**Kick-off memo: servo axis for the packaging lines**

Our customer runs its own packaging and assembly lines, and its own fitters repair them. The control cabinets are full, so each new axis must bring its drive electronics with it. We are to develop a servo motor with a planetary gearhead and the inverter on board. Plan for 2,500 a year.

**At the output shaft**
- 62 N m continuous, 79 N m peak, 183 rpm top speed, 470 W.
- 30:1 overall, so that the existing motion programs carry over.
- 2,000 N radial load from a belt pulley, acting at the middle of its hub.
- 20,000 hours at that load and 62 N m, at an average of 70 rpm.
- Backlash of 6 arc minutes or less, for registering printed film.

**What it fits to**
- A flat machine wall with four M6 fixings on a 102 mm square. The shaft passes through the wall.
- Existing pulleys: 16 mm bore, 27 mm long hub, 5 mm key. A turning hub must not rub on the mounting face.
- One hybrid cable with a DC bus (750 V, sagging to 540 V at times), a control supply of 30 to 42 V and Ethernet. The axis passes all three on to the next one, with up to 25 A on the bus.

**Room and surroundings**
- At most 430 mm long, 140 mm wide and 180 mm high, without the mating plugs.
- At most 10 kg, so that one fitter can hold it in place.
- IP65. The lines are hosed down, in halls of up to 40 °C.

**Repair**
- The electronics must come off while the rest stays on the machine.
- A failed motor must be replaceable without opening the gearing.
- Hand tools only, and no loose leads to reconnect.

Processes and suppliers are open.

**Design reasoning**

## What the pulley and the film ask

At 30:1 the motor turns at 183 × 30 = 5,500 rpm. With 94% efficiency, still to be tested, it must give 62 / (30 × 0.94) = 2.2 N m continuously and 2.8 N m at peak. 470 W covers 62 N m up to 72 rpm, and 24 N m at top speed.

The pulley's load acts 28.5 mm in front of the front bearing's middle. That lever, not the torque, sizes the output bearings.

## Main choices

| Choice | Taken | Rejected, and why |
|---|---|---|
| Inverter | On the motor's back; axis 383 mm long | Behind the motor: about 400 cm³ over an 82 mm square adds 60 mm, so 443 mm against 430 |
| Reduction | Two stages | One stage: a 12-tooth sun needs a 348-tooth ring, 174 mm across at module 0.5 |
| Stage order | 6:1, then 5:1 | 5:1 first: the 18-tooth sun would sit at the output, with room for three planets and 975 N per mesh instead of 658 |
| Front bearing | Roller NJ 204 | Ball 6204, same envelope: about 13,000 h at 3,560 N and 70 rpm |
| Motor joint | Clamped hub in its own bearing | Sun on the motor shaft: every motor swap opens the greased gearing |

## Thirty to one inside a 60 mm body

All gears have module 0.5. The first stage has a sun of 18, three planets of 36 and a ring of 90 teeth. The second has 24, four planets of 36, and 96.

At 79 N m the output sun carries 79 / 5 = 15.8 N m, or 15.8 / (4 × 0.006) = 658 N per mesh. Over 16 mm of face that is about 1,130 MPa of contact stress on the sun, before neighbouring teeth share the load. Suns and planets are therefore case-hardened. The ring sees about 570 MPa, against roughly 750 MPa that 42CrMo4 endures when quenched and tempered to 30 HRC, so it is not nitrided. Uneven sharing between the planets eats into that margin, which the life test must cover.

The output ring is cut straight into the output housing. A separate ring would need wall that isn't there: only 1.1 mm lies between tooth root and tie-screw thread.

Planets run on needles, shut in by two pressed bronze washers. Each slides into its one-piece carrier as a unit and is then pinned.

## Holding 2,000 N on a short shaft

The bearings' middles are 36.5 mm apart. The tail bearing carries 2,000 × 28.5 / 36.5 = 1,560 N and the front one 3,560 N. A 16004 at the tail lasts about 100 million turns, or 24,000 hours at 70 rpm. A shim behind it sets 0.05 mm of end play.

Torsion at 79 N m, taken on the 13 mm left under the keyway, is about 185 MPa. At the keyway's rear end the pulley's load adds 2,000 N × 12.5 mm = 25 N m of bending, about 116 MPa. The shaft's shoulder stands 1 mm proud of the mounting plate, which keeps the hub off it.

## The motor

The rotor is 40 mm across with eight magnet rows. It runs with a 0.5 mm gap in an 80 mm stack of twelve wound teeth. At 2.2 N m the shear in the gap is 2.2 / (2π × 0.02² × 0.08) = 11 kPa. The winding is class 155, with 40 turns of 0.66 mm wire on each tooth.

The stack is shrunk into the housing with 0.06 to 0.10 mm of interference. The most this puts into the aluminium is 0.10 / 72 × 70,000 = 97 MPa. At 100 °C the loosest pair keeps under 0.01 mm, so both diameters are held to grade 6.

A 6203 locates the rotor in front. A 6201 floats behind against a wave spring.

## Joints the fitter opens

- **Electronics:** four M4 screws. A blind-mate connector in the motor's deck takes phases, encoder and thermistor, so no lead is handled.
- **Motor:** four M6 flange screws and one clamp screw, reached through a plugged hole in the adapter.
- **Mounting:** the M6 holes lie 10 mm outside the motor's sides, so a driver reaches them from behind.

## Power, leads and heat

Two latched hybrid sockets share one connector board, which passes the bus on. A 4 A fuse in each pole protects this drive's own tap. One foil lies on the motor's deck under the power board, one between the power and control boards, and one over the connector board. The power module presses a soft pad from 3 to 2.3 mm against the motor's deck. A long recess under the deck parts it from the stator's heat.

## Pieces and how they are made

| Pieces | Material | Process, and what it asks |
|---|---|---|
| Mounting plate | 6061-T6 | Laser-cut, then milled |
| Adapter | 6061-T6 | Milled from block |
| Output housing, input ring | 42CrMo4 | Turned from tube; chip room behind the blind teeth, a free way through for the broach |
| Bearing and input housings | C45 | Turned from tube, drilled |
| Output shaft, first carrier, input hub | 42CrMo4 | Turned and milled; bearing seats ground on shaft and hub |
| Clamp collar, motor shaft, rotor core | C45 | Turned |
| Suns, planets | 16MnCr5 | Hobbed, case-hardened; teeth, and shank or bore, ground; sorted by tooth width to suit each ring |
| Motor and rear housings | A356-T6 | Gravity die-cast; draft, and stock on bored faces |
| Electronics housing, service panel, rear lid | A380 | Die-cast; 2.5 mm walls on the housing, and bosses tied to its sides |
| Laminations | M400-50A | Stamped: 400,000 a year carry a progressive die |
| End insulators, magnet combs | PA6-GF30 | Injection moulded |
| Gaskets, pad, foils | NBR, foam, silicone, PET | Die-cut |
| Four boards | FR4 | Etched and soldered |

Bought: bearings, needle cages, pins, seals, magnets, encoder, power module, connectors and fasteners. The coils are wound on the stack.

## Keeping the hose out

Lip seals close both shafts and O-rings the gearhead's three body joints. The rubber gaskets are 1 mm sheet in 0.8 mm gaps. Metal lands or faces take the screw load, so the squeeze stays at 20%.

## Order of assembly

1. Wind the stator and shrink it in. Fit front bearing, rotor, rear housing, encoder and lid.
2. Fit ports and socket frames to the electronics housing from above and the boards from below, plug it onto the deck and screw it down.
3. Fill the gearhead from the rear: roller ring, output shaft, bearing housing, first carrier, ring, input housing, tie screws.
4. Fit collar and adapter, slide in the motor, bolt its flange, tighten the clamp and plug the hole.
5. Screw on the mounting plate.

## Check against the brief

| Target | Verdict |
|---|---|
| 62 N m, 470 W | Missed at the key alone: it bears 194 MPa, over the 150 MPa or so usual for steel hubs, so the pulley must clamp at this torque too. The winding temperature at 40 °C is still to be tested |
| 79 N m peak | Missed at the key alone: 9,875 N on 2 × 20 mm is 247 MPa. The pulley must also clamp, above all on reversing axes. Can the customer's existing ones be altered for that? |
| 183 rpm | To be tested, at 540 V too. With coils of 62 turns the motor's own voltage would be an estimated 715 V, and at 540 V speed would fall to about 138 rpm without field weakening. The 40 turns lower it to 715 × 40 / 62 = 461 V, which leaves 79 V at 540. They take 55% more current, so the power module gives off about 12 × 1.55 = 19 W instead of 12. Whether pad and deck carry that away in a hall of 40 °C must still be checked |
| 30:1 | Met, exactly |
| 2,000 N for 20,000 h | To be tested. The tail bearing works out at 24,000 h; needles, teeth, the shaft's keyway and the pillars of its planet cage need a life test |
| Backlash 6′ | To be tested. Teeth and needles give (0.011 + 0.01) / 15 = 0.0014 rad, or 4.8′, in the second stage, and the first adds 1.1′. That makes 5.9′, so close to the limit that trial gearheads must be measured. Teeth left as hobbed and unsorted needles would leave 0.044 mm in each stage, not 0.021, and so about 12′. Ground teeth, and pins, bores and needles paired by size, are the higher price for that. The rings' teeth stay as cut, so planets are picked to suit each measured ring, and suns to suit the planets |
| Wall and pulley | Met: 102 mm square; 16 × 27 mm shaft with a 5 mm key; 1 mm between hub and plate. The hub turns inside the wall's opening, so the customer must still tell us its width and the wall's thickness |
| Hybrid cable, 25 A through | To be tested for heating. Both sockets have contacts for the control supply and Ethernet too, but the boards' tracks aren't in the model yet; passing these on must be tried with a second axis |
| Size | Met: 383 × 121 × 163 mm against 430 × 140 × 180 mm, latches at their worst positions |
| 10 kg | Met on the estimate of 8.5 kg |
| IP65 | To be tested. The adapter's joints have no gasket, so the motor's lip seal and the sealed input bearing stand alone there. If water gets past either, the adapter needs seals at both faces and at its plug |
| Repair | Met at the joints, missed on safe opening: the bus capacitor has no fast bleeder, so the fitter must wait an estimated 30 minutes before opening. The power board needs one across the capacitor that brings it below 60 V within 5 s of unplugging. A plain resistor would give off 750² × ln(750 / 60) / 5 = 284,000 W per farad, or 0.28 W per µF, for as long as the bus is live. The capacitor's size has to be settled, and then whether the closed housing bears that heat or the resistor must be switched |

## Charged capacitor, unclamped pulleys

Neither the bus capacitor nor its bleeder is in the model below yet. The bleeder holds up any release, even of a trial axis; the power module's heat, the measured backlash and the customer's answer on the pulleys hold up the series.

design.py (build123d, millimetres) builds the pieces and their assembly, and ends with product, the parts list, where each made piece names the folder of its shop programs. Part 1 of 4:

FILE: design.py
"""Motor-integrated servo axis: synchronous motor, inverter on its back, two-stage 30:1 planetary gearhead and machine plate."""
from functools import cache
from math import acos, cos, degrees, pi, radians, sin, tan

from build123d import *


# Stations (..._X) run along the shaft from the motor's flange face toward the rear. Heights (..._Z) count from the shaft.
EDGE = 0.3  # broken edges and lead-ins
PRESS, LIGHT_PRESS = 0.04, 0.03  # interference of press fits
PIN_FIT, PIN2_FIT = 0.02, 0.03  # the holes of pressed pins are reamed so much under size; the second is for the output planets' pins
SEAT = 0.01  # shafts stand so much over a bearing's bore (k5)
GRIP, FLOAT = 0.025, 0.02  # housings stand so much under an outer ring that only its fit holds (P6), and so much over a sliding one (G6)
SLIP = 0.04  # play of spigots
CLEAR = {3: 3.4, 4: 4.5, 5: 5.5, 6: 6.6}
PITCH = {3: 0.5, 4: 0.7, 5: 0.8, 6: 1, 8: 1.25, 12: 1}
BEARINGS = {204: (20, 47, 14), 16004: (20, 42, 8), 6805: (25, 37, 7), 6203: (17, 40, 12), 6201: (12, 32, 10)}  # the first two run open in the gears' grease
RACE_D, RIB_D, RIB_W = 26.5, 29.7, 2.5  # inner ring of the NJ 204
KEY_W, KEYWAY_W, KEY_DEPTH = 5, 4.98, 3  # DIN 6885 A, in a P9 keyway

# Mounting plate
PLATE_W, PLATE_T, PLATE_R, PLATE_PITCH, PLATE_CHAMFER_D = 120, 8, 7, 102, 7.8
AXIS_HEIGHT = PLATE_W / 2
PILOT_D, PILOT_L, FACE_PCD = 50, 8, 62
PLATE_SINK_D, PLATE_SINK = 9.5, 5.2

# Gearhead body
FACE_X, CONE_X, NECK_X, BEAD_X, SEAM_X, BEAD_END_X, RING_X, INPUT_X, ADAPTER_X = -100, -86, -81, -69, -62, -55, -48, -35, -16
FACE_D, BODY_D, BEAD_D = 70, 60, 62
PLATE_X, PILOT_X = FACE_X - PLATE_T, FACE_X - PILOT_L
SPIGOT_D, RING_GROOVE_D, RING_GROOVE_W = 50, 48.4, 1.3  # for O-rings 48 x 1
SPIGOT_L = {"output": 2.3, "ring": 3, "input": 3}
TIE_PCD, TIE_COUNT, TIE_START, TIE_HOLE, TIE_SINK_D, TIE_SINK = 54.5, 6, 15, 3.2, 6, 4.5
INPUT_PCD, INPUT_SINK = 54, 1.5  # the input housing stands this deep in the adapter
INPUT_END_X = ADAPTER_X + INPUT_SINK

# Gears: 6:1 and 5:1
MODULE, PRESSURE_ANGLE, BACKLASH, TOOTH_LEAD = 0.5, 20, 0.0055, 0.5  # backlash of each wheel as finished; chamfer of the teeth's ends
PLANET_TEETH, SUN1_TEETH, SUN2_TEETH, PLANETS1, PLANETS2 = 36, 18, 24, 3, 4
RING1_TEETH, RING2_TEETH = SUN1_TEETH + 2 * PLANET_TEETH, SUN2_TEETH + 2 * PLANET_TEETH
RATIO1, RATIO2 = 1 + RING1_TEETH / SUN1_TEETH, 1 + RING2_TEETH / SUN2_TEETH
ORBIT1, ORBIT2 = MODULE * (SUN1_TEETH + PLANET_TEETH) / 2, MODULE * (SUN2_TEETH + PLANET_TEETH) / 2
PLANET_D, RING_ADDENDUM, RING_LEAD = MODULE * (PLANET_TEETH + 2), 0.8, 0.8  # a cone leads the planets into each ring
PLANET1_X, PLANET1_W, PIN1_D, PIN1_L, NEEDLES1_L, THRUST1_D, THRUST1_T = -48.8, 10, 6, 15, 8, 12, 1.5  # needle cage K 6x9x8
PLANET2_X, PLANET2_W, PIN2_D, PIN2_L, NEEDLES2_L, THRUST2_D, THRUST2_T = -81.5, 16, 9, 23, 13, 14, 2  # needle cage K 9x12x13
NEEDLE_D, NEEDLE_PLAY, PIN_SUNK, VENT_D, VENT_L = 1.5, 0.01, 0.3, 3, 2  # h5 pins, H5 bores and sorted needles are paired to leave this play
THRUST_OUT, WINDOW_W, WINDOW_R, WINDOW_FLOOR = 0.6, 22, 3.2, 3  # the thrust washers stand so far out of their planet
PLANET_PLAY, CARRIER_PLAY = 0.25, 0.1  # end play on each side of a planet, which takes up the scatter of its washers, and before the first carrier
SUN1_X, SUN1_END_X, SUN1_SHANK, SUN1_SHANK_L = -49.2, -38.3, 7, 7.5
SUN2_X, SUN2_END_X, SUN2_SHANK, SUN2_SHANK_L = -82, -63.5, 10, 13.5

# Output shaft and carriers
TIP_X, OUTPUT_D, OUTPUT_KEY_L, OUTPUT_KEY_ANGLE = -136, 16, 25, 240
HUB_STOP_X = PLATE_X - 1  # the shaft's shoulder keeps a pulley off the plate
OUTPUT_KEY_X = (TIP_X + HUB_STOP_X) / 2
MAIN_BEARING_X, TAIL_BEARING_X, OUTPUT_SEAL_X, OUTPUT_SEAL = -101, -61.5, -107.5, (20, 35, 6)
CAGE2_X, CAGE2_END_X, CAGE2_D, CAGE2_BORE = -86.5, -62, 45, 14.5
CAGE1_X, CAGE1_END_X, CAGE1_D, CAGE1_BORE = -52, -36, 37, 15
BUSH_BORE, BUSH_D, BUSH_L, BUSH_FLANGE = 14, 16, 8, 22
JOURNAL_D = BUSH_BORE - 0.08  # it swells by 0.03 when the sun is pressed in
TAIL_END_X, TAIL_BORE, TAIL_SHOULDER_D = TAIL_BEARING_X + BEARINGS[16004][2], 38.5, 23
SHIM_T, SHAFT_PLAY = 0.45, 0.05  # the shim behind the tail bearing is chosen to leave the shaft this end play
TAIL_STOP_X = TAIL_END_X + SHAFT_PLAY + SHIM_T
RELIEF_D, RELIEF_X, RELIEF_W = 49.6, -85.5, 3.5  # chip room under the ring's teeth

# Coupling and adapter
INPUT_BEARING_X, INPUT_BORE, HUB_END_X, HUB_NECK_D, HUB_SHOULDER_D = -32, 35, -5, 19, 27
HUB_NOSE_D, HUB_BORE_D, HUB_FLOOR_X, HUB_RELIEF_W = 14, 14.02, -30.5, 3
COLLAR_D, COLLAR_W, COLLAR_SLIT, CLAMP_OFFSET, CLAMP_SEAT, CLAMP_SINK_D = 36, 11, 1.5, 12.5, 6, 7.5
COLLAR_X = HUB_END_X - COLLAR_W
COLLAR_PIN_D, COLLAR_PIN_L, COLLAR_PIN_R = 3, 10, 7.8  # it reaches into a wider hole in the hub, and keeps the slack collar in place
ADAPTER_W, ADAPTER_CORNER, PLUG_X, PLUG_Z = 81, 6, -10.5, -11
ADAPTER_BORE, ADAPTER_SINK_D, ADAPTER_SINK = 42, 7.5, 8

# Motor housing
FLANGE_W, FLANGE_T, FLANGE_R, FLANGE_PCD = 82, 7.5, 4, 95
MOTOR_PILOT_D, MOTOR_PILOT_L, MOTOR_SHAFT_D, MOTOR_SHAFT_L = 50, 2.5, 14, 30
HALF = FLANGE_W / 2
HOUSING_END_X, GROOVE_END_X, GROOVE_AT, GROOVE_R = 183, 155.5, 26.5, 7
DECK_X, DECK_Z, DECK_UNDER_Z, EAR_END_X, EAR_Z = 40.5, 50.5, 46.5, 51, 39
AIR_GAP_X, AIR_GAP_END_X, AIR_GAP_H = 56, 149, 4.3  # between deck and stator
FRONT_WALL, HUB_D, HUB_BORE, MOTOR_BEARING_X, MOTOR_SEAL = 6, 49, 34, 10, (17, 40, 7)
CORED_D, COIL_ROOM_D, BRAKE_ROOM_D, REAR_SPIGOT_D, REAR_SPIGOT_L = 65, 70.2, 72.6, 75, 5  # the coils' room clears the end insulator's gate mark by 0.6
LEAD_WELL, REAR_WELL, WELL_W, WELL_Z = (157, 179), (187, 233), 54, 41.5
DOCK_X, DOCK_L, DOCK_W, DOCK_FOOT, DOCK_FLANGE = 165, 34, 9, 4, 1.5  # the electronics plug onto the motor here; the slot passes the plugs of the motor's leads
DOCK_TOP_Z, DOCK_SCREW_Y, DOCK_EAR_Y, DOCK_THREAD = 55, 20.5, 26, 6
DRAFT, POCKET_DRAFT, STOCK = 1, 2, 1.2

# Rear housing and lid
REAR_FLANGE_X, REAR_END_X, REAR_GROOVE_AT, REAR_GROOVE_R, REAR_SCREW_AT, REAR_DRAFT = 191, 241.5, 30, 5, 35.5, 0.75
DECK_END_X, LUG_END_X, LUG_W = 239, 246, 9
SHIELD_T, REAR_BEARING_X, REAR_HUB_D, REAR_HUB_BORE = 4, 172.5, 40, 25
SPRING_GAP, REAR_FLOAT = 1.5, 0.8  # behind and before the floating bearing; its spring pushes the rotor forward through the front bearing's play
LID_T, LID_SCREW_Y, LID_SCREW_Z = 5, 35, 25.5
GASKET_T, GASKET_GAP, GASKET_W = 1, 0.8, 2.8  # sheet of 50 Shore A
LAND_D, SHIELD_LAND_W = 5.2, 10  # the screws clamp metal lands, which leave the gaskets their gap
LEAD_HOLE_D, LEAD_HOLE_Y, LEAD_HOLE_Z = 12, 13, 24  # passes the encoder's plug
FUSE_STEP, FUSE_STEP_W, FUSE_STEP_DEPTH = (185, 195), 42, 2.5  # a step in the well's front edge keeps it clear of the bus fuse's live caps
DOWEL, DOWEL_D, DOWEL_DRILL, DOWEL_L, DOWEL_DEPTH = (32, 45.6), 3, 2.8, 10, 6  # sets the two decks level with each other

# Stator and rotor
STATOR_X, STATOR_D, STATOR_BORE, LAMINATIONS, LAMINATION_T = 42, 72, 41, 160, 0.5
STACK_L = LAMINATIONS * LAMINATION_T
SLOTS, TOOTH_W, TOOTH_FOOT, TOOTH_BACK, SLOT_MOUTH, LINER_T = 12, 5.5, 22.3, 31.5, 2.2, 0.25
NEEDLE_LANE, WEDGE_T = 2, 1.8  # the winding needle runs between two coils; a wedge then fills its lane
INSULATOR_T, INSULATOR_H, INSULATOR_D, TAIL_D, TAIL_Y = 1.5, 8, 69, 0.8, 4.5
POLES, CORE_D, CORE_BORE, MAGNET_T, MAGNET_ARC, BAND_T = 8, 33, 20, 3.2, 38, 0.3
CORE_LAND, CORE_RELIEF_D = 12, 19.6  # the core is pressed on two lands
COMB_T, COMB_BORE, COMB_FINGER = 1.5, 26, 5
SHAFT_COLLAR_D, TAPER_X, TAPER_D, TAPER_L, MOTOR_KEY_L, MOTOR_KEY_X = 22, 190, 10, 10, 20, -16  # taper 1:10
ENCODER_X, ENCODER_D, ENCODER_L, ENCODER_ARM_Y = 194, 37, 30, 23.5

# Electronics housing and service panel
WALL, COVER_DRAFT, BAND_Z, BAND_STEP = 2.5, 1.5, 60, 0.4
COVER_BOSS = 6.2
FOAM_T, FOAM_GAP, LIMITER_D = 2, 1.3, 7  # closed-cell EPDM; the screws clamp a metal ring in each of its holes
BASE_Z, FACING = DECK_Z + FOAM_GAP, 0.5  # rim and board seats are faced in one set-up
RIM_Z = BASE_Z - FACING
COVER_END_X, NOSE_Z, NOSE_TOP_Z, BROW_X, BROW_Z, PANEL_X, TOP_Z, CROWN = 237, 66.3, 71.2, 55, 76.5, 131, 87, 2.3
DISH_END_X, DISH_W, DISH_SLOPE = 120, 63, 4.6
SHOULDER_X, PANEL_END_X, PANEL_SEAT_Z, SHELF_Z = 161, 166.5, 82.5, 65.5
FRONT_SCREW_X, FRONT_SCREW_Y, MID_SCREW_X, MID_SCREW_Y, NOTCH_X, NOTCH_Y = 46, 34, 166, 35, 52, 22
RIDGE_W, RIDGE_Z, RIDGE_PORTS_X, EARTH_X, EARTH_BOSS_D, DIMPLE_X = 16.6, 89.5, (175, 194.5, 223.5), 236, 10.6, 208
PANEL_SCREWS, PANEL_SCREW_Z = [(x, s * y) for x, y in ((135, 36), (157, 30)) for s in (-1, 1)], 86.3
BUS_PORT_X, BUS_PORT_Y, BUS_PORT_Z, LAMP_X, LAMP_Y = 141, 11.5, 88.3, 143.5, 23
PORT_THREAD, PORT_MOUTH, PORT_CARRIER_D = 12, 7, 8.1  # M12 x 1 sockets to IEC 61076-2-101: thread, depth round the contact carrier, and the carrier
PORT_TAP, PORT_SEAT, PORT_WEB, PORT_WAY_D = 11, 12.5, 1.5, 9  # the ridge's three holes
SHELL_D, SHELL_Z, SHELL_L = 14, 85, 8  # the panel's two threaded shells
HATCH_X, HATCH_L, HATCH_W = 143.5, 15.6, 56  # under the panel
SOCKET_X, SOCKET_Y, SOCKET_L, SOCKET_W, SOCKET_H, INSERT_H = 203.5, 26.5, 59, 27.6, 15, 25.5
SOCKET_Z, PIVOT_H, BAIL_L, BAIL_SWING = SHELF_Z + GASKET_GAP, 5.2, 65.8, 32
SOCKET_SCREW_PITCH, SOCKET_THREAD, SOCKET_HOLE_L, SOCKET_HOLE_W = 49, 8, 39, 19
INSERT_FRONT, INSERT_REAR, INSERT_W, FRAME_FLOOR = -19, 18.5, 18, 10
INSERT_PLAY, INSERT_SEAL_H, INSERT_CORD = 0.2, 5, 1  # a ring in the frame seals round the insert
BUSH_HOLE_D, EARTH_FLANGE_D, EARTH_FLANGE = 5.6, 7.5, 0.8  # the rear socket screws clamp earth bushes, and no laminate

# Boards
BOARD_T, BOARD_W, BOARD_SCREW_Y, SPACER_L = 1.6, 73, 33, 11
POWER_X, POWER_END_X, CONTROL_X, CONTROL_END_X, POWER_Z = 53.5, 150, 63, 153, 57.5
POWER_SCREW_X, SPACERS_X = 57.5, (106, 145.5)
CONTROL_Z, LINK_Z, LINK_L = POWER_Z + BOARD_T + SPACER_L, 59.3, 59
MODULE_X, MODULE_L, MODULE_W, MODULE_ROWS = 78, 23, 44, 27
PAD_T, PAD_GAP = 3, 2.3  # a soft gap filler, which takes up 0.7 either way
HEADER_X, HEADER_Y, HEADER_COLUMNS, HEADER_PITCH, HEADER_T, HEADER_TAIL = 120.5, -33, 8, 2.54, 2.5, 3
STAR_D, STAR_BORE = 68, 44
LEAD_R, PHASE_ANGLES, SENSOR_ANGLE, SENSOR_R, SENSOR_NOTCH = 23.8, (150, 120, 90), 60, 24, 3  # where the leads leave the star board
THERMISTOR_L, THERMISTOR_W, THERMISTOR_T = 6, 4, 1.6
PHASES_Y, ENCODER_LEAD_Y, SENSOR_Y = (-13, -8, -3), 7.5, 11.5  # in the motor's plug
POWER_PLUG_X, PLUG_ROOM, LIVE_PITCH, MOTOR_PLUG_Y, BUS_PLUG_Y = 134, (-16, 25), 6, -6, 17  # the power board's sockets look into a notch that takes their plugs
TAP_X, BUS_TAP_Y, LINK_TAP_X, LINK_TAP_Y = 183, 10, 215, -9.4  # where the leads leave the connector board
POLES_Y = {"DC+": LIVE_PITCH / 2, "DC-": -LIVE_PITCH / 2}  # each pole's side of the bus lead, on both boards
PEG_BACK, PEG_Y, HEADER_H = 4.6, 3.85, 9.9  # pegs and height of the 3 mm sockets
IO_PLUGS_Y, UNDER_PLUG_X, LINK_PLUG_Y, PLUG_H = (0, -10.5, 10.5), 150, -16.4, 2.2  # the control board's sockets
MODULE_PINS = [(MODULE_ROWS / 2, 20 - 8 * k) for k in range(5)] + [(-MODULE_ROWS / 2, 16.5 - 3 * k) for k in range(12)]
HEADER_PINS = [((k - (HEADER_COLUMNS - 1) / 2) * HEADER_PITCH, s * HEADER_PITCH / 2) for k in range(HEADER_COLUMNS) for s in (-1, 1)]
SOCKET_POWER_PINS = [(x, y) for x in (-15, -7, 1.5, 6.5, 11.5) for y in (-3, 3)]  # DC+, DC-, earth, 42 V, 0 V; two tails each
SOCKET_DATA_PINS = [(16, y) for y in (-4.5, -1.5, 1.5, 4.5)]
COVER_SCREWS = [(x, s * y) for x, y in ((FRONT_SCREW_X, FRONT_SCREW_Y), (MID_SCREW_X, MID_SCREW_Y)) for s in (-1, 1)]
POWER_SCREWS = [(POWER_SCREW_X, s * BOARD_SCREW_Y) for s in (-1, 1)]
MODULE_POST, POST_D, POST_HOLE_D = (MODULE_X, 0), 5, 7.5  # it backs the board, so that the module squeezes its pad
DOCK_SCREWS, DOCK_EARS = ([(DOCK_X, -y), (DOCK_X, y)] for y in (DOCK_SCREW_Y, DOCK_EAR_Y))
SPACERS = [(x, s * BOARD_SCREW_Y) for x in SPACERS_X for s in (-1, 1)]
SOCKET_SCREWS = [(SOCKET_X + a * SOCKET_SCREW_PITCH / 2, s * SOCKET_Y) for a in (-1, 1) for s in (-1, 1)]


# ---------------------------------------------------------------- sketches that many pieces use
UP, DOWN = (Align.CENTER, Align.CENTER, Align.MIN), (Align.CENTER, Align.CENTER, Align.MAX)


def polar(r, angle):
    return r * cos(radians(angle)), r * sin(radians(angle))


def circle_of(pcd, count, start=0):
    return [polar(pcd / 2, start + k * 360 / count) for k in range(count)]


def corners(a, b):
    return [(a, b), (-a, b), (-a, -b), (a, -b)]


def slope(angle):
    return tan(radians(angle))


def contour(front, *points):
    """Points (diameter, station[, chamfer]) of a turned face, as (diameter, distance from the piece's front)."""
    out = []
    for k, (d, x, *chamfered) in enumerate(points):
        if not chamfered:
            out.append((d, x - front))
            continue
        for other in (points[k - 1], points[k + 1]):
            way = Vector((other[0] - d) / 2, other[1] - x).normalized() * chamfered[0]
            out.append((d + 2 * way.X, x + way.Y - front))
    return out


def half_section(outside, inside):
    """The section of a turned piece: both contours run from front to rear."""
    points = [(d / 2, z) for d, z in outside + inside[::-1]]
    with BuildSketch(Plane.XZ) as section:
        Polygon(*[p for p, q in zip(points, points[1:] + points[:1]) if Vector(p) != Vector(q)], align=None)
    return section.sketch


def ring_section(d0, d1, z, width):
    return half_section([(max(d0, d1), z), (max(d0, d1), z + width)], [(min(d0, d1), z), (min(d0, d1), z + width)])


def outline(points, plane=Plane.XY):
    """A polygon through points (u, v[, corner radius])."""
    bends = rounded_corners(points if area(points) > 0 else points[::-1])
    arcs = [Edge.make_three_point_arc(*bend) for bend in bends if len(bend) == 3]
    lines = [Edge.make_line(a[-1], b[0]) for a, b in zip(bends, bends[1:] + bends[:1]) if a[-1] != b[0]]
    return plane * Face(Wire(arcs + lines))


def rounded_corners(points):
    """Each corner as its point, or as the start, middle and end of its arc."""
    bends = []
    for before, (u, v, *radius), after in zip(points[-1:] + points[:-1], points, points[1:] + points[:1]):
        corner = Vector(u, v)
        back, on = ((Vector(p[:2]) - corner).normalized() for p in (before, after))
        half = radians(back.get_angle(on)) / 2
        bends.append([corner + way * radius[0] for way in (back / tan(half), (back + on).normalized() * (1 / sin(half) - 1), on / tan(half))] if radius else [corner])
    return bends


def area(points):
    return sum(a[0] * b[1] - a[1] * b[0] for a, b in zip(points, points[1:] + points[:1])) / 2


def mirrored(points, about="u"):
    """Half an outline and its mirror image about the u or the v axis."""
    return points + [(p[0], -p[1], *p[2:]) if about == "u" else (-p[0], p[1], *p[2:]) for p in points[::-1] if p[1 if about == "u" else 0]]


def pad(u0, u1, v0, v1, r, plane=Plane.XY):
    with BuildSketch(plane) as shape:
        with Locations(((u0 + u1) / 2, (v0 + v1) / 2)):
            RectangleRounded(abs(u1 - u0), abs(v1 - v0), r)
    return shape.sketch


def level(z):
    return Plane.XY.offset(z)


def across(x):
    return Plane.YZ.offset(x)


def drill_depth(size, thread):
    return thread + 2 * PITCH[size]


@cache
def tapped_hole(size, thread):
    """A blind tapped hole down from z = 0: the thread, the tap drill beyond it and the drill's point."""
    core, depth = size - PITCH[size], drill_depth(size, thread)
    with BuildPart() as hole:
        revolve(half_section([(0, -depth - core / 2 * slope(20)), (core, -depth), (core, -thread), (size, -thread), (size, 0)], [(0, 0)]), Axis.Z)
    return hole.part


def dowel_hole(d, depth):
    """A reamed hole down from z = 0, with the drilled end beyond it."""
    with BuildPart() as hole:
        revolve(half_section([(0, -depth - 1 - DOWEL_DRILL / 2 * slope(20)), (DOWEL_DRILL, -depth - 1), (DOWEL_DRILL, -depth), (d, -depth), (d, 0)], [(0, 0)]), Axis.Z)
    return hole.part


def lands(places, z, up):
    """Raised seats round screw holes, as high as a squeezed gasket."""
    with BuildPart() as raised:
        with BuildSketch(level(z)):
            with Locations(*places):
                Circle(LAND_D / 2)
        extrude(amount=up * GASKET_GAP, taper=5)
    return raised.part


def flank(teeth, root, tip, thinner):
    """Points (radius, half the tooth's angle) up an involute flank."""
    pitch = MODULE * teeth / 2
    base = pitch * cos(radians(PRESSURE_ANGLE))
    involute = lambda r: tan(acos(min(base / r, 1))) - acos(min(base / r, 1))
    start = max(root, base)
    radii = [start + (tip - start) * share for share in (0, 0.15, 0.4, 0.7, 1)]
    return [(r, degrees((pi * MODULE / 2 - thinner) / (2 * pitch) + involute(pitch) - involute(r))) for r in radii]


def ring_tip(teeth):
    return MODULE * (teeth - 2 * RING_ADDENDUM)


def ring_flank(teeth):
    return flank(teeth, ring_tip(teeth) / 2, MODULE * (teeth / 2 + 1.25), -BACKLASH)


def toothed(teeth, z=0, ring=False):
    """A wheel's outline, or the toothed bore of a ring, with one tooth (of a ring: one gap) on +X."""
    root = ring_tip(teeth) / 2 if ring else MODULE * (teeth / 2 - 1.25)
    side = ring_flank(teeth) if ring else flank(teeth, root, MODULE * (teeth / 2 + 1), BACKLASH)
    (start, foot), (tip, land), step = side[0], side[-1], 360 / teeth
    edges = []
    for at in (k * step for k in range(teeth)):
        for s in (-1, 1):
            points = [Vector(polar(r, at + s * a)) for r, a in side]
            edges.append(Edge.make_three_point_arc(*points[::2]) if ring else Edge.make_spline(points))
            if start > root:
                edges.append(Edge.make_line(polar(root, at + s * foot), polar(start, at + s * foot)))
        edges.append(Edge.make_three_point_arc(polar(tip, at - land), polar(tip, at), polar(tip, at + land)))
        edges.append(Edge.make_three_point_arc(polar(root, at + foot), polar(root, at + step / 2), polar(root, at + step - foot)))
    return Pos(0, 0, z) * Face(Wire(edges))


# ---------------------------------------------------------------- gearhead
TIES = circle_of(TIE_PCD, TIE_COUNT, TIE_START)
FACE_SCREWS = circle_of(FACE_PCD, 8, 22.5)  # at 5 kN each their friction holds 250 N m
PLATE_HOLES = corners(PLATE_PITCH / 2, PLATE_PITCH / 2)
INPUT_SCREWS = circle_of(INPUT_PCD, 4)
FLANGE_SCREWS = circle_of(FLANGE_PCD, 4, 45)
FACE_THREAD, TIE_THREAD, INPUT_THREAD, TIP_THREAD = 10.6, 8, 9, 12


def make_mounting_plate():
    with BuildPart() as plate:
        with BuildSketch():
            RectangleRounded(PLATE_W, PLATE_W, PLATE_R)
            Circle(PILOT_D / 2, mode=Mode.SUBTRACT)
        extrude(amount=PLATE_T)
        chamfer(plate.edges().filter_by(Plane.XY), EDGE)
        with Locations(*[(*p, PLATE_T) for p in PLATE_HOLES]):
            CounterSinkHole(CLEAR[6] / 2, PLATE_CHAMFER_D / 2, counter_sink_angle=90)
        with Locations(*[Plane((*p, 0), z_dir=(0, 0, -1)) for p in FACE_SCREWS]):
            CounterBoreHole(CLEAR[5] / 2, PLATE_SINK_D / 2, PLATE_SINK)
        for places, d in ((PLATE_HOLES, CLEAR[6]), (FACE_SCREWS, PLATE_SINK_D)):
            with Locations(*places):
                Cone(d / 2 + EDGE, d / 2, EDGE, align=UP, mode=Mode.SUBTRACT)
    return plate.part


MAIN_BEARING_D, MAIN_BEARING_END_X = BEARINGS[204][1] - GRIP, MAIN_BEARING_X + BEARINGS[204][2]
RING2_END_X = PLANET2_X + PLANET2_W
OUTPUT_HOUSING_OUTSIDE = contour(
    PILOT_X, (OUTPUT_SEAL[1] + 2, PILOT_X), (PILOT_D - SLIP, PILOT_X, 0.5), (PILOT_D - SLIP, FACE_X), (FACE_D, FACE_X, 0.5), (FACE_D, CONE_X), (BODY_D, NECK_X),
    (BODY_D, BEAD_X - 1), (BEAD_D, BEAD_X), (BEAD_D, SEAM_X, 0.2), (SPIGOT_D + 2, SEAM_X))
OUTPUT_HOUSING_INSIDE = contour(
    PILOT_X, (OUTPUT_SEAL[1] + 2, PILOT_X), (OUTPUT_SEAL[1], PILOT_X, 0.5), (OUTPUT_SEAL[1], MAIN_BEARING_X - 0.5), (41, MAIN_BEARING_X - 0.5), (41, MAIN_BEARING_X),
    (MAIN_BEARING_D, MAIN_BEARING_X), (MAIN_BEARING_D, MAIN_BEARING_END_X + 1), (ring_tip(RING2_TEETH), RELIEF_X), (ring_tip(RING2_TEETH), RING2_END_X),
    (SPIGOT_D, RING2_END_X + RING_LEAD), (SPIGOT_D, SEAM_X, EDGE), (SPIGOT_D + 2, SEAM_X))


def make_output_housing():
    """Front bearing seat and second ring gear in one piece."""
    with BuildPart() as housing:
        revolve(half_section(OUTPUT_HOUSING_OUTSIDE, OUTPUT_HOUSING_INSIDE), Axis.Z)
        revolve(ring_section(MAIN_BEARING_D - 1, RELIEF_D, RELIEF_X - PILOT_X, RELIEF_W), Axis.Z, mode=Mode.SUBTRACT)
        with Locations(*[Plane((*p, PILOT_L), z_dir=(0, 0, -1)) for p in FACE_SCREWS]):
            add(tapped_hole(5, FACE_THREAD), mode=Mode.SUBTRACT)
        with Locations(*[(*p, SEAM_X - PILOT_X) for p in TIES]):
            add(tapped_hole(3, TIE_THREAD), mode=Mode.SUBTRACT)
        extrude(toothed(RING2_TEETH, RELIEF_X + 1 - PILOT_X, ring=True), SEAM_X - RELIEF_X, dir=(0, 0, 1), mode=Mode.SUBTRACT)
    return housing.part


def spigot(seam, length, bore):
    """The start of a body section's outside: the spigot that centres it in the section before."""
    return (bore + 1, seam - length), (SPIGOT_D - SLIP, seam - length, EDGE), (SPIGOT_D - SLIP, seam)


def o_ring_groove(length):
    return ring_section(RING_GROOVE_D, SPIGOT_D + 1, length - RING_GROOVE_W, RING_GROOVE_W)


MIDDLE_X, RING_FRONT_X, INPUT_FRONT_X = SEAM_X - SPIGOT_L["output"], RING_X - SPIGOT_L["ring"], INPUT_X - SPIGOT_L["input"]
TAIL_BEARING_D, INPUT_BEARING_D = BEARINGS[16004][1] + FLOAT, BEARINGS[6805][1]
BEARING_HOUSING_OUTSIDE = contour(
    MIDDLE_X, *spigot(SEAM_X, SPIGOT_L["output"], CAGE2_D + 1), (BEAD_D, SEAM_X, 0.2), (BEAD_D, BEAD_END_X), (BODY_D, BEAD_END_X + 1), (BODY_D, RING_X, 0.2), (SPIGOT_D + 2, RING_X))
BEARING_HOUSING_INSIDE = contour(
    MIDDLE_X, (CAGE2_D + 1, MIDDLE_X), (CAGE2_D + 1, TAIL_BEARING_X), (TAIL_BEARING_D, TAIL_BEARING_X, 0.5), (TAIL_BEARING_D, TAIL_STOP_X), (TAIL_BORE, TAIL_STOP_X),
    (TAIL_BORE, RING_FRONT_X - 0.2), (SPIGOT_D, RING_FRONT_X - 0.2), (SPIGOT_D, RING_X, EDGE), (SPIGOT_D + 2, RING_X))


def make_bearing_housing():
    with BuildPart() as housing:
        revolve(half_section(BEARING_HOUSING_OUTSIDE, BEARING_HOUSING_INSIDE), Axis.Z)
        revolve(o_ring_groove(SPIGOT_L["output"]), Axis.Z, mode=Mode.SUBTRACT)
        with Locations(*TIES):
            Hole(TIE_HOLE / 2)
    return housing.part


INPUT_RING_OUTSIDE = contour(RING_FRONT_X, *spigot(RING_X, SPIGOT_L["ring"], 46.4), (BODY_D, RING_X, 0.2), (BODY_D, INPUT_X, 0.2), (SPIGOT_D + 2, INPUT_X))
INPUT_RING_INSIDE = contour(
    RING_FRONT_X, (46.4, RING_FRONT_X), (46.4, PLANET1_X - RING_LEAD), (ring_tip(RING1_TEETH), PLANET1_X), (ring_tip(RING1_TEETH), INPUT_FRONT_X - 0.2),
    (SPIGOT_D, INPUT_FRONT_X - 0.2), (SPIGOT_D, INPUT_X, EDGE), (SPIGOT_D + 2, INPUT_X))


def make_input_ring():
    with BuildPart() as ring:
        revolve(half_section(INPUT_RING_OUTSIDE, INPUT_RING_INSIDE), Axis.Z)
        revolve(o_ring_groove(SPIGOT_L["ring"]), Axis.Z, mode=Mode.SUBTRACT)
        with Locations(*TIES):
            Hole(TIE_HOLE / 2)
        extrude(toothed(RING1_TEETH, ring=True), INPUT_X - RING_FRONT_X, dir=(0, 0, 1), mode=Mode.SUBTRACT)
    return ring.part


INPUT_BEARING_END_X = INPUT_BEARING_X + BEARINGS[6805][2]
BORE_CLIPS = {32: (33.7, 1.3, 1.2), 37: (39, 1.6, 1.5), 40: (42.5, 1.85, 1.75)}  # DIN 472: groove diameter, groove width, clip thickness
SHAFT_CLIPS = {25: (23.9, 1.3, 1.2), 17: (16.2, 1.1, 1)}  # DIN 471
CLIP_WIDTHS = {32: (3.2, 5.4), 37: (3.6, 5.4), 40: (3.9, 5.8), 25: (3, 4.4), 17: (2.3, 3.8)}  # of the back and of the lugs
COLLAR_ROOM_X = COLLAR_X - 4
INPUT_HOUSING_OUTSIDE = contour(
    INPUT_FRONT_X, *spigot(INPUT_X, SPIGOT_L["input"], CAGE1_D + 3), (BEAD_D - SLIP, INPUT_X, 0.8), (BEAD_D - SLIP, INPUT_END_X, EDGE), (ADAPTER_BORE + 1, INPUT_END_X))
INPUT_HOUSING_INSIDE = contour(
    INPUT_FRONT_X, (CAGE1_D + 3, INPUT_FRONT_X), (CAGE1_D + 3, INPUT_X - 0.3), (INPUT_BORE, INPUT_X - 0.3), (INPUT_BORE, INPUT_BEARING_X), (INPUT_BEARING_D, INPUT_BEARING_X),
    (INPUT_BEARING_D, COLLAR_ROOM_X, 0.5), (ADAPTER_BORE, COLLAR_ROOM_X), (ADAPTER_BORE, INPUT_END_X, EDGE), (ADAPTER_BORE + 1, INPUT_END_X))


def make_input_housing():
    """The bearing goes in from the rear, so that its standing circlip and the hub's turning one lie on opposite sides of it."""
    groove, width, _ = BORE_CLIPS[INPUT_BEARING_D]
    length = INPUT_END_X - INPUT_FRONT_X
    with BuildPart() as housing:
        revolve(half_section(INPUT_HOUSING_OUTSIDE, INPUT_HOUSING_INSIDE), Axis.Z)
        revolve(o_ring_groove(SPIGOT_L["input"]), Axis.Z, mode=Mode.SUBTRACT)
        revolve(ring_section(INPUT_BORE, groove, INPUT_BEARING_END_X - INPUT_FRONT_X, width), Axis.Z, mode=Mode.SUBTRACT)
        with Locations(*[(*p, length) for p in TIES]):
            CounterBoreHole(TIE_HOLE / 2, TIE_SINK_D / 2, TIE_SINK)
        with Locations(*[(*p, length) for p in INPUT_SCREWS]):
            add(tapped_hole(4, INPUT_THREAD), mode=Mode.SUBTRACT)
    return housing.part


def window_height(planet_width):
    return planet_width + 2 * (THRUST_OUT + PLANET_PLAY)


def planet_window(angle, middle, planet_width):
    """The mouth through which a planet goes into its carrier."""
    with BuildSketch(Plane((*polar(WINDOW_FLOOR, angle), middle), x_dir=(*polar(1, angle + 90), 0), z_dir=(*polar(1, angle), 0))) as window:
        RectangleRounded(WINDOW_W, window_height(planet_width), WINDOW_R)
    return window.sketch


def keyway(diameter, middle, length, width=KEYWAY_W):
    with BuildSketch(Plane((diameter / 2 - KEY_DEPTH, 0, middle), x_dir=(0, 0, 1), z_dir=(1, 0, 0))) as slot:
        SlotOverall(length, width)
    return slot.sketch


def pin_hole(d, length, fit=PIN_FIT):
    """A planet pin's hole down from z = 0: a lead-in, a floor to stop on, and a vent through which the pin can be pressed out."""
    bore, floor = d - fit, -length - PIN_SUNK
    with BuildPart() as hole:
        revolve(half_section([(0, floor - VENT_L), (VENT_D, floor - VENT_L), (VENT_D, floor), (bore, floor), (bore, -EDGE * slope(31)), (d + 2 * EDGE, 0), (d + 2 * EDGE, 1)], [(0, 1)]), Axis.Z)
    return hole.part


PINS1, PINS2 = circle_of(2 * ORBIT1, PLANETS1), circle_of(2 * ORBIT2, PLANETS2)
MAIN_SEAT_D, TAIL_SEAT_D, INPUT_SEAT_D = (BEARINGS[number][0] + SEAT for number in (204, 16004, 6805))
OUTPUT_SHAFT_OUTSIDE = contour(
    TIP_X, (0, TIP_X), (OUTPUT_D, TIP_X, 0.6), (OUTPUT_D, HUB_STOP_X), (MAIN_SEAT_D, HUB_STOP_X, 0.6), (MAIN_SEAT_D, MAIN_BEARING_END_X), (26, MAIN_BEARING_END_X), (26, CAGE2_X),
    (CAGE2_D, CAGE2_X, EDGE), (CAGE2_D, CAGE2_END_X, EDGE), (TAIL_SHOULDER_D, CAGE2_END_X), (TAIL_SHOULDER_D, TAIL_BEARING_X), (TAIL_SEAT_D, TAIL_BEARING_X),
    (TAIL_SEAT_D, TAIL_END_X, 0.5), (BUSH_D + 1, TAIL_END_X))
OUTPUT_SHAFT_INSIDE = contour(
    TIP_X, (0, SUN2_X - 0.5), (CAGE2_BORE, SUN2_X - 0.5), (CAGE2_BORE, TAIL_END_X - BUSH_L), (BUSH_D, TAIL_END_X - BUSH_L), (BUSH_D, TAIL_END_X, EDGE), (BUSH_D + 1, TAIL_END_X))


def make_output_shaft():
    """The shaft and the second stage's caged carrier."""
    with BuildPart() as shaft:
        revolve(half_section(OUTPUT_SHAFT_OUTSIDE, OUTPUT_SHAFT_INSIDE), Axis.Z)
        for angle in range(0, 360, 360 // PLANETS2):
            extrude(planet_window(angle, PLANET2_X + PLANET2_W / 2 - TIP_X, PLANET2_W), CAGE2_D, mode=Mode.SUBTRACT)
        with Locations(*[(*p, CAGE2_END_X - TIP_X) for p in PINS2]):
            add(pin_hole(PIN2_D, PIN2_L, PIN2_FIT), mode=Mode.SUBTRACT)
        extrude(keyway(OUTPUT_D, OUTPUT_KEY_X - TIP_X, OUTPUT_KEY_L), KEY_W, mode=Mode.SUBTRACT)
        with Locations(Plane((0, 0, 0), z_dir=(0, 0, -1))):
            add(tapped_hole(5, TIP_THREAD), mode=Mode.SUBTRACT)
    return shaft.part


CARRIER_STEP_X = TAIL_END_X + 1 + CARRIER_PLAY
CARRIER_FLOOR_X = PLANET1_X - THRUST_OUT - PLANET_PLAY
FIRST_CARRIER_OUTSIDE = contour(
    SUN2_END_X, (SUN2_SHANK + 1, SUN2_END_X), (JOURNAL_D, SUN2_END_X, 0.5), (JOURNAL_D, CARRIER_STEP_X), (20, CARRIER_STEP_X), (20, CAGE1_X),
    (CAGE1_D, CAGE1_X, EDGE), (CAGE1_D, CAGE1_END_X, EDGE), (CAGE1_BORE + 1, CAGE1_END_X))
FIRST_CARRIER_INSIDE = contour(
    SUN2_END_X, (SUN2_SHANK + 1, SUN2_END_X), (SUN2_SHANK, SUN2_END_X, EDGE), (SUN2_SHANK, CARRIER_FLOOR_X), (CAGE1_BORE, CARRIER_FLOOR_X), (CAGE1_BORE, CAGE1_END_X, EDGE),
    (CAGE1_BORE + 1, CAGE1_END_X))


def make_first_carrier():
    with BuildPart() as carrier:
        revolve(half_section(FIRST_CARRIER_OUTSIDE, FIRST_CARRIER_INSIDE), Axis.Z)
        for angle in range(0, 360, 360 // PLANETS1):
            extrude(planet_window(angle, PLANET1_X + PLANET1_W / 2 - SUN2_END_X, PLANET1_W), CAGE1_D, mode=Mode.SUBTRACT)
        with Locations(*[(*p, CAGE1_END_X - SUN2_END_X) for p in PINS1]):
            add(pin_hole(PIN1_D, PIN1_L), mode=Mode.SUBTRACT)
    return carrier.part


def wheel_blank(teeth, width):
    """The outside of a sun or planet before it is hobbed."""
    tip = MODULE * (teeth + 2)
    return contour(0, (0, 0), (tip, 0, TOOTH_LEAD), (tip, width, TOOTH_LEAD), (0, width))


def tooth_leads(teeth, width):
    """The two rings that the chamfers take off the teeth's ends."""
    tip, c = MODULE * (teeth + 2), TOOTH_LEAD
    return [half_section([(tip - 2 * c, z), (tip + 2 * c, z), (tip + 2 * c, z + 2 * s * c)], []) for z, s in ((0, 1), (width, -1))]


def planet_bore(width, pin, washer_d, washer_t):
    """The needles' race, between the seats of the two thrust washers that shut the cage in."""
    race, seat, depth = pin + 2 * NEEDLE_D + NEEDLE_PLAY, washer_d - LIGHT_PRESS, washer_t - THRUST_OUT
    return contour(0, (seat + 1, 0), (seat, 0, 0.15), (seat, depth), (race, depth), (race, width - depth), (seat, width - depth), (seat, width, 0.15), (seat + 1, width))


PLANET1_BORE, PLANET2_BORE = planet_bore(PLANET1_W, PIN1_D, THRUST1_D, THRUST1_T), planet_bore(PLANET2_W, PIN2_D, THRUST2_D, THRUST2_T)


def planet(width, bore):
    with BuildPart() as wheel:
        extrude(toothed(PLANET_TEETH), width, dir=(0, 0, 1))
        for cut in (half_section(bore[1:-1], [(0, 0), (0, width)]), *tooth_leads(PLANET_TEETH, width)):
            revolve(cut, Axis.Z, mode=Mode.SUBTRACT)
    return wheel.part


def make_input_planet():
    return planet(PLANET1_W, PLANET1_BORE)


def make_output_planet():
    return planet(PLANET2_W, PLANET2_BORE)


def sun_shank(width, shank, length):
    return contour(0, (shank, width), (shank, width + length, 0.5), (0, width + length))


def sun(teeth, width, shank, length):
    with BuildPart() as pinion:
        extrude(toothed(teeth), width, dir=(0, 0, 1))
        for lead in tooth_leads(teeth, width):
            revolve(lead, Axis.Z, mode=Mode.SUBTRACT)
        revolve(half_section(sun_shank(width, shank, length), [(0, width)]), Axis.Z)
    return pinion.part


def make_input_sun():
    return sun(SUN1_TEETH, SUN1_END_X - SUN1_X, SUN1_SHANK + LIGHT_PRESS, SUN1_SHANK_L)


def make_output_sun():
    return sun(SUN2_TEETH, SUN2_END_X - SUN2_X, SUN2_SHANK + PRESS, SUN2_SHANK_L)


HUB_KEYWAY_TOP = MOTOR_SHAFT_D / 2 + 2.3  # DIN 6885
INPUT_HUB_OUTSIDE = contour(
    SUN1_END_X, (SUN1_SHANK + 1, SUN1_END_X), (HUB_NOSE_D, SUN1_END_X, EDGE), (HUB_NOSE_D, INPUT_X), (INPUT_SEAT_D, INPUT_X, 0.5), (INPUT_SEAT_D, INPUT_BEARING_END_X),
    (HUB_SHOULDER_D, INPUT_BEARING_END_X), (HUB_SHOULDER_D, COLLAR_X, EDGE), (HUB_NECK_D - SLIP, COLLAR_X), (HUB_NECK_D - SLIP, HUB_END_X, EDGE), (MOTOR_SHAFT_D + 2, HUB_END_X))
INPUT_HUB_INSIDE = contour(
    SUN1_END_X, (SUN1_SHANK + 1, SUN1_END_X), (SUN1_SHANK, SUN1_END_X, EDGE), (SUN1_SHANK, HUB_FLOOR_X), (HUB_BORE_D, HUB_FLOOR_X),
    (HUB_BORE_D, HUB_END_X, 0.5), (MOTOR_SHAFT_D + 2, HUB_END_X))


def make_input_hub():
    """Only the slot that leads into the keyway is wide enough for the motor's key."""
    groove, width, _ = SHAFT_CLIPS[25]
    length = HUB_END_X - SUN1_END_X
    with BuildPart() as hub:
        revolve(half_section(INPUT_HUB_OUTSIDE, INPUT_HUB_INSIDE), Axis.Z)
        revolve(ring_section(groove, HUB_SHOULDER_D, INPUT_BEARING_X - width - SUN1_END_X, width), Axis.Z, mode=Mode.SUBTRACT)
        revolve(ring_section(SUN1_SHANK, HUB_NECK_D, HUB_FLOOR_X - SUN1_END_X, HUB_RELIEF_W), Axis.Z, mode=Mode.SUBTRACT)
        with Locations((0, 0, length)):
            Box(HUB_KEYWAY_TOP, KEY_W + SLIP, HUB_END_X - HUB_FLOOR_X - 1, align=(Align.MIN, Align.CENTER, Align.MAX), mode=Mode.SUBTRACT)
            Box(HUB_NECK_D, KEY_W + SLIP, COLLAR_W, align=(Align.MIN, Align.CENTER, Align.MAX), mode=Mode.SUBTRACT)
            Box(COLLAR_D, COLLAR_SLIT, COLLAR_W, align=DOWN, mode=Mode.SUBTRACT)
        with Locations(Plane((0, HUB_NECK_D / 2, length - COLLAR_W / 2), z_dir=(0, 1, 0))):
            Cylinder(CLEAR[COLLAR_PIN_D] / 2, HUB_NECK_D / 2, align=DOWN, mode=Mode.SUBTRACT)
    return hub.part


COLLAR_OUTSIDE = contour(0, (HUB_NECK_D + 1, 0), (COLLAR_D, 0, EDGE), (COLLAR_D, COLLAR_W, EDGE), (HUB_NECK_D + 1, COLLAR_W))
COLLAR_INSIDE = contour(0, (HUB_NECK_D + 1, 0), (HUB_NECK_D, 0, EDGE), (HUB_NECK_D, COLLAR_W, EDGE), (HUB_NECK_D + 1, COLLAR_W))


def make_clamp_collar():
    with BuildPart() as collar:
        revolve(half_section(COLLAR_OUTSIDE, COLLAR_INSIDE), Axis.Z)
        Box(COLLAR_SLIT, COLLAR_D, 3 * COLLAR_W, align=(Align.CENTER, Align.MAX, Align.CENTER), mode=Mode.SUBTRACT)
        with BuildSketch(across(-CLAMP_SEAT)):
            with Locations((-CLAMP_OFFSET - CLAMP_SINK_D / 2, COLLAR_W / 2)):
                SlotCenterToCenter(CLAMP_SINK_D, CLAMP_SINK_D)
        extrude(amount=-COLLAR_D, mode=Mode.SUBTRACT)
        with Locations(Plane((-COLLAR_D / 2, -CLAMP_OFFSET, COLLAR_W / 2), z_dir=(-1, 0, 0))):
            Hole(CLEAR[4] / 2, COLLAR_D / 2)
            Hole(4 / 2, COLLAR_D)
        with Locations(Plane((-COLLAR_D / 2, 0, COLLAR_W / 2), z_dir=(-1, 0, 0))):
            Hole(COLLAR_PIN_D / 2, COLLAR_D / 2)
    return collar.part


def adapter_outline():
    a, b = ADAPTER_W / 2, ADAPTER_W / 2 - ADAPTER_CORNER
    return mirrored([(b, -a), (a, -b), (a, b), (b, a)], "v")


PLUG_THREAD = 10

def make_adapter():
    thickness = -ADAPTER_X
    with BuildPart() as adapter:
        extrude(outline(adapter_outline()), thickness)
        with Locations((0, 0, thickness)):
            CounterBoreHole(ADAPTER_BORE / 2, MOTOR_PILOT_D / 2, MOTOR_PILOT_L + 0.5)
        Cylinder(BEAD_D / 2, 2 * INPUT_SINK, mode=Mode.SUBTRACT)
        chamfer(adapter.edges().group_by(Axis.Z)[0] + adapter.edges().group_by(Axis.Z)[-1], EDGE)
        with Locations(*[(*p, thickness) for p in INPUT_SCREWS]):
            CounterBoreHole(CLEAR[4] / 2, ADAPTER_SINK_D / 2, ADAPTER_SINK)
        with Locations(*FLANGE_SCREWS):
            Hole(6 / 2)
        with Locations(Plane((-ADAPTER_W / 2, PLUG_Z, PLUG_X - ADAPTER_X), z_dir=(-1, 0, 0))):
            CounterSinkHole(8 / 2, 9.2 / 2, PLUG_THREAD, 90)
            Hole(6.8 / 2, ADAPTER_W / 2)
    return adapter.part


# ---------------------------------------------------------------- motor castings; X along the shaft
REAR_SCREWS = corners(REAR_SCREW_AT, REAR_SCREW_AT)
SHIELD_LAND_AT = REAR_SCREW_AT - SHIELD_LAND_W / 2
LID_SCREWS = corners(LID_SCREW_Y, LID_SCREW_Z)
MOTOR_BEARING_D, MOTOR_BEARING_END_X = BEARINGS[6203][1], MOTOR_BEARING_X + BEARINGS[6203][2]
STATOR_END_X, STATOR_SEAT_D = STATOR_X + STACK_L, STATOR_D - 0.09  # H6 on the ground stack's js6: a shrink fit that stays tight when hot
REAR_THREAD, DECK_THREAD, LID_THREAD = 10, 7.5, 7


def along_x(outside, inside=None):
    """The section of a room or body that is round about X."""
    inside = inside or [(0, outside[0][1]), (0, outside[-1][1])]
    return outline([(x, d / 2) for d, x in outside + inside[::-1]])


@cache
def corner_groove(upper):
    """One of the two long grooves on the +Y side, which lead to the flange screws."""
    s, mouth, far = (1 if upper else -1), Plane.XZ.offset(-HALF - 1), 60
    floor = GROOVE_AT - 1.5
    side = [(-10, floor), (GROOVE_END_X, floor, 6)]
    side += [(GROOVE_END_X, DECK_UNDER_Z, 6), (EAR_END_X, DECK_UNDER_Z, 5), (EAR_END_X, EAR_Z, 1), (DECK_X - 1, EAR_Z), (DECK_X - 1, far)] if upper else [(GROOVE_END_X, far)]
    with BuildPart() as groove:
        root = GROOVE_AT + (HALF - GROOVE_AT) * slope(DRAFT)
        extrude(outline([(GROOVE_AT, s * root, GROOVE_R), (far, s * (root - (far - GROOVE_AT) * slope(POCKET_DRAFT))), (far, s * far),
                         (GROOVE_AT - 2.5, s * far), (GROOVE_AT - 2.5, s * (HALF + 0.2)), (GROOVE_AT, s * (HALF - 2.3), 2)], across(FLANGE_T)), HOUSING_END_X)
        extrude(outline([(p[0], s * p[1], *p[2:]) for p in side + [(-10, far)]], mouth), HALF - GROOVE_AT + 5, taper=POCKET_DRAFT, mode=Mode.INTERSECT)
    return groove.part


@cache
def motor_skin():
    """The outside of the motor housing's casting. The die parts at y = 0."""
    lean, end = HALF * slope(DRAFT), HOUSING_END_X + STOCK
    with BuildPart() as skin:
        extrude(outline(mirrored([(0, -HALF), (HALF, lean - HALF, FLANGE_R), (HALF, HALF - lean, FLANGE_R), (0, HALF)], "v"), across(-STOCK)), end + STOCK)
        with BuildPart() as deck:
            extrude(outline(mirrored([(0, GROOVE_AT + 5), (HALF, GROOVE_AT + 5), (HALF, DECK_Z + STOCK), (0, DECK_Z + STOCK + lean)], "v"), across(DECK_X - lean)), end - DECK_X + lean)
            extrude(outline(mirrored([(DECK_X - lean, 0), (DECK_X, HALF + 0.1, 2), (end + 1, HALF + 0.1), (end + 1, 0)])), 60, mode=Mode.INTERSECT)
        for upper in (True, False):
            add([corner_groove(upper), corner_groove(upper).mirror(Plane.XZ)], mode=Mode.SUBTRACT)
        with BuildPart(mode=Mode.SUBTRACT):
            grown = 0.5
            for s in (-1, 1):
                gap = pad(AIR_GAP_X, AIR_GAP_END_X, HALF - grown, HALF + AIR_GAP_H + grown, 2, Plane.XZ.offset(s * (GROOVE_AT + 0.5)))
                extrude(gap, -s * (GROOVE_AT + 0.5), taper=DRAFT)
        revolve(along_x([(MOTOR_PILOT_D + 2 * STOCK, -MOTOR_PILOT_L - STOCK), (MOTOR_PILOT_D + 2.3 * STOCK, 0)]), Axis.X)
    return skin.part


@cache
def motor_core():
    """The room for the stator, with the ribbed bearing hub standing into it."""
    hub_end = MOTOR_BEARING_END_X + 3
    with BuildPart() as core:
        revolve(along_x(
            [(HUB_BORE - 2.6, MOTOR_BEARING_END_X - STOCK), (HUB_BORE - 2.2, hub_end), (HUB_D - 1, hub_end), (HUB_D + 0.6, FRONT_WALL + 1.5), (HUB_D + 3.6, FRONT_WALL),
             (CORED_D - 3, FRONT_WALL), (CORED_D, FRONT_WALL + 1.5), (BRAKE_ROOM_D - 2, HOUSING_END_X + STOCK)]), Axis.X)
        for angle in range(45, 360, 90):
            with BuildSketch(across(FRONT_WALL - 1)) as rib:
                with Locations(Rot(0, 0, angle) * Pos((HUB_D + STATOR_D) / 4 - 1, 0)):
                    Rectangle(16, 4)
            extrude(amount=hub_end - FRONT_WALL - 3, taper=POCKET_DRAFT, mode=Mode.SUBTRACT)
    return core.part


@cache
def bearing_core():
    with BuildPart() as core:
        revolve(along_x([(MOTOR_BEARING_D - 2, -MOTOR_PILOT_L - STOCK), (MOTOR_BEARING_D - 3.8, MOTOR_BEARING_END_X - STOCK)]), Axis.X)
    return core.part


@cache
def deck_well(start, end):
    """A pocket in the deck, for the leads or for the connector board's parts."""
    with BuildPart() as well:
        extrude(pad(start, end, -WELL_W / 2, WELL_W / 2, 4, level(DECK_Z + 3)), WELL_Z - DECK_Z - 3, taper=3)
        fillet(well.edges().group_by(Axis.Z)[0], 2)
    return well.part


@cache
def motor_casting():
    with BuildPart() as casting:
        add(motor_skin())
        for room in (motor_core(), bearing_core(), deck_well(*LEAD_WELL)):
            add(room, mode=Mode.SUBTRACT)
    return casting.part


MOTOR_NOSE = contour(0, (MOTOR_BEARING_D + 2, -MOTOR_PILOT_L), (MOTOR_PILOT_D - SLIP, -MOTOR_PILOT_L, 0.5), (MOTOR_PILOT_D - SLIP, 0), (3 * HALF, 0))
MOTOR_FRONT_BORE = contour(
    0, (MOTOR_BEARING_D + 2, -MOTOR_PILOT_L), (MOTOR_BEARING_D, -MOTOR_PILOT_L, 0.5), (MOTOR_BEARING_D, MOTOR_BEARING_END_X), (HUB_BORE, MOTOR_BEARING_END_X), (HUB_BORE, MOTOR_BEARING_END_X + 4))
STATOR_SEAT = contour(
    0, (CORED_D, STATOR_X - INSULATOR_H - 3), (COIL_ROOM_D, STATOR_X - INSULATOR_H - 1), (COIL_ROOM_D, STATOR_X), (STATOR_SEAT_D, STATOR_X), (STATOR_SEAT_D, STATOR_END_X),
    (BRAKE_ROOM_D, STATOR_END_X + 3), (BRAKE_ROOM_D, HOUSING_END_X - REAR_SPIGOT_L - 0.5), (REAR_SPIGOT_D, HOUSING_END_X - REAR_SPIGOT_L - 0.5),
    (REAR_SPIGOT_D, HOUSING_END_X, GASKET_GAP + 0.4), (REAR_SPIGOT_D + 4, HOUSING_END_X))


def make_motor_housing():
    groove, width, _ = BORE_CLIPS[MOTOR_BEARING_D]
    with BuildPart() as housing:
        add(motor_casting())
        revolve(along_x(MOTOR_NOSE + [(3 * HALF, -10)], [(0, -10), (0, -MOTOR_PILOT_L)][::-1]), Axis.X, mode=Mode.SUBTRACT)
        for bore in (MOTOR_FRONT_BORE, STATOR_SEAT, [(groove, MOTOR_BEARING_X - width), (groove, MOTOR_BEARING_X)]):
            revolve(along_x(bore), Axis.X, mode=Mode.SUBTRACT)
        split(bisect_by=across(HOUSING_END_X), keep=Keep.BOTTOM)
        with BuildSketch(across(HOUSING_END_X)):
            Rectangle(3 * HALF, 2 * SHIELD_LAND_AT)
            Rectangle(2 * SHIELD_LAND_AT, 3 * HALF)
            with Locations((0, SHIELD_LAND_AT + SHIELD_LAND_W)):
                Rectangle(3 * HALF, HALF, align=(Align.CENTER, Align.MIN))
        extrude(amount=-GASKET_GAP, mode=Mode.SUBTRACT)
        split(bisect_by=level(DECK_Z), keep=Keep.BOTTOM)
        with BuildSketch(across(0)):
            with Locations(*FLANGE_SCREWS):
                Circle(CLEAR[6] / 2)
        extrude(amount=FLANGE_T, mode=Mode.SUBTRACT)
        with Locations(across(HOUSING_END_X)), Locations(*REAR_SCREWS):
            add(tapped_hole(5, REAR_THREAD), mode=Mode.SUBTRACT)
        with Locations(across(HOUSING_END_X)), Locations(DOWEL):
            add(dowel_hole(DOWEL_D - PIN_FIT, DOWEL_DEPTH), mode=Mode.SUBTRACT)
        with Locations(*[(*p, DECK_Z) for p in COVER_SCREWS]):
            add(tapped_hole(4, DECK_THREAD), mode=Mode.SUBTRACT)
        with BuildSketch(level(DECK_Z)):
            with Locations((DOCK_X, 0)):
                SlotOverall(DOCK_L, DOCK_W, rotation=90)
        extrude(amount=-20, mode=Mode.SUBTRACT)
        with Locations(*[(*p, WELL_Z) for p in DOCK_SCREWS]):
            add(tapped_hole(3, DOCK_THREAD), mode=Mode.SUBTRACT)
    return housing.part


def rear_outline(x, inset=0, deck=False):
    """The rear housing's section behind its flange: a square with a groove in each corner, and the deck on top."""
    t = (x - HOUSING_END_X) * slope(REAR_DRAFT) + inset
    side, groove, under, top = HALF - t, REAR_GROOVE_AT + 0.8 - t, DECK_UNDER_Z - 0.8 + t, DECK_Z + STOCK + 0.7 - t
    lower = [(groove, -side, 1.5), (groove, -groove, REAR_GROOVE_R), (side, -groove, 1.5), (side, groove, 1.5), (groove, groove, REAR_GROOVE_R)]
    return mirrored(lower + ([(groove, under, REAR_GROOVE_R), (side, under, 1.2), (side, top)] if deck else [(groove, side, 1.5)]), "v")


def rear_room(inset=0):
    """The encoder's room at the lid, with a pillar for each lid screw."""
    side, narrow, pillar = HALF - 3.8 - inset, REAR_GROOVE_AT - 3 - inset, LID_SCREW_Z - 4 - inset
    return mirrored([(narrow, -side, 3), (narrow, -pillar, 3), (side, -pillar, 3), (side, pillar, 3), (narrow, pillar, 3), (narrow, side, 3)], "v")


REAR_BEARING_D, REAR_SEAT_END_X = BEARINGS[6201][1] + FLOAT, REAR_BEARING_X + BEARINGS[6201][2] + SPRING_GAP
REAR_HUB_X, REAR_SPIGOT_X, SHIELD_END_X = REAR_BEARING_X - 4, HOUSING_END_X - REAR_SPIGOT_L, HOUSING_END_X + SHIELD_T
REAR_CLIP_X = REAR_BEARING_X - REAR_FLOAT - BORE_CLIPS[32][1]  # leaves the floating bearing its play
ARM_SCREWS = [(-ENCODER_ARM_Y, 0), (ENCODER_ARM_Y, 0)]
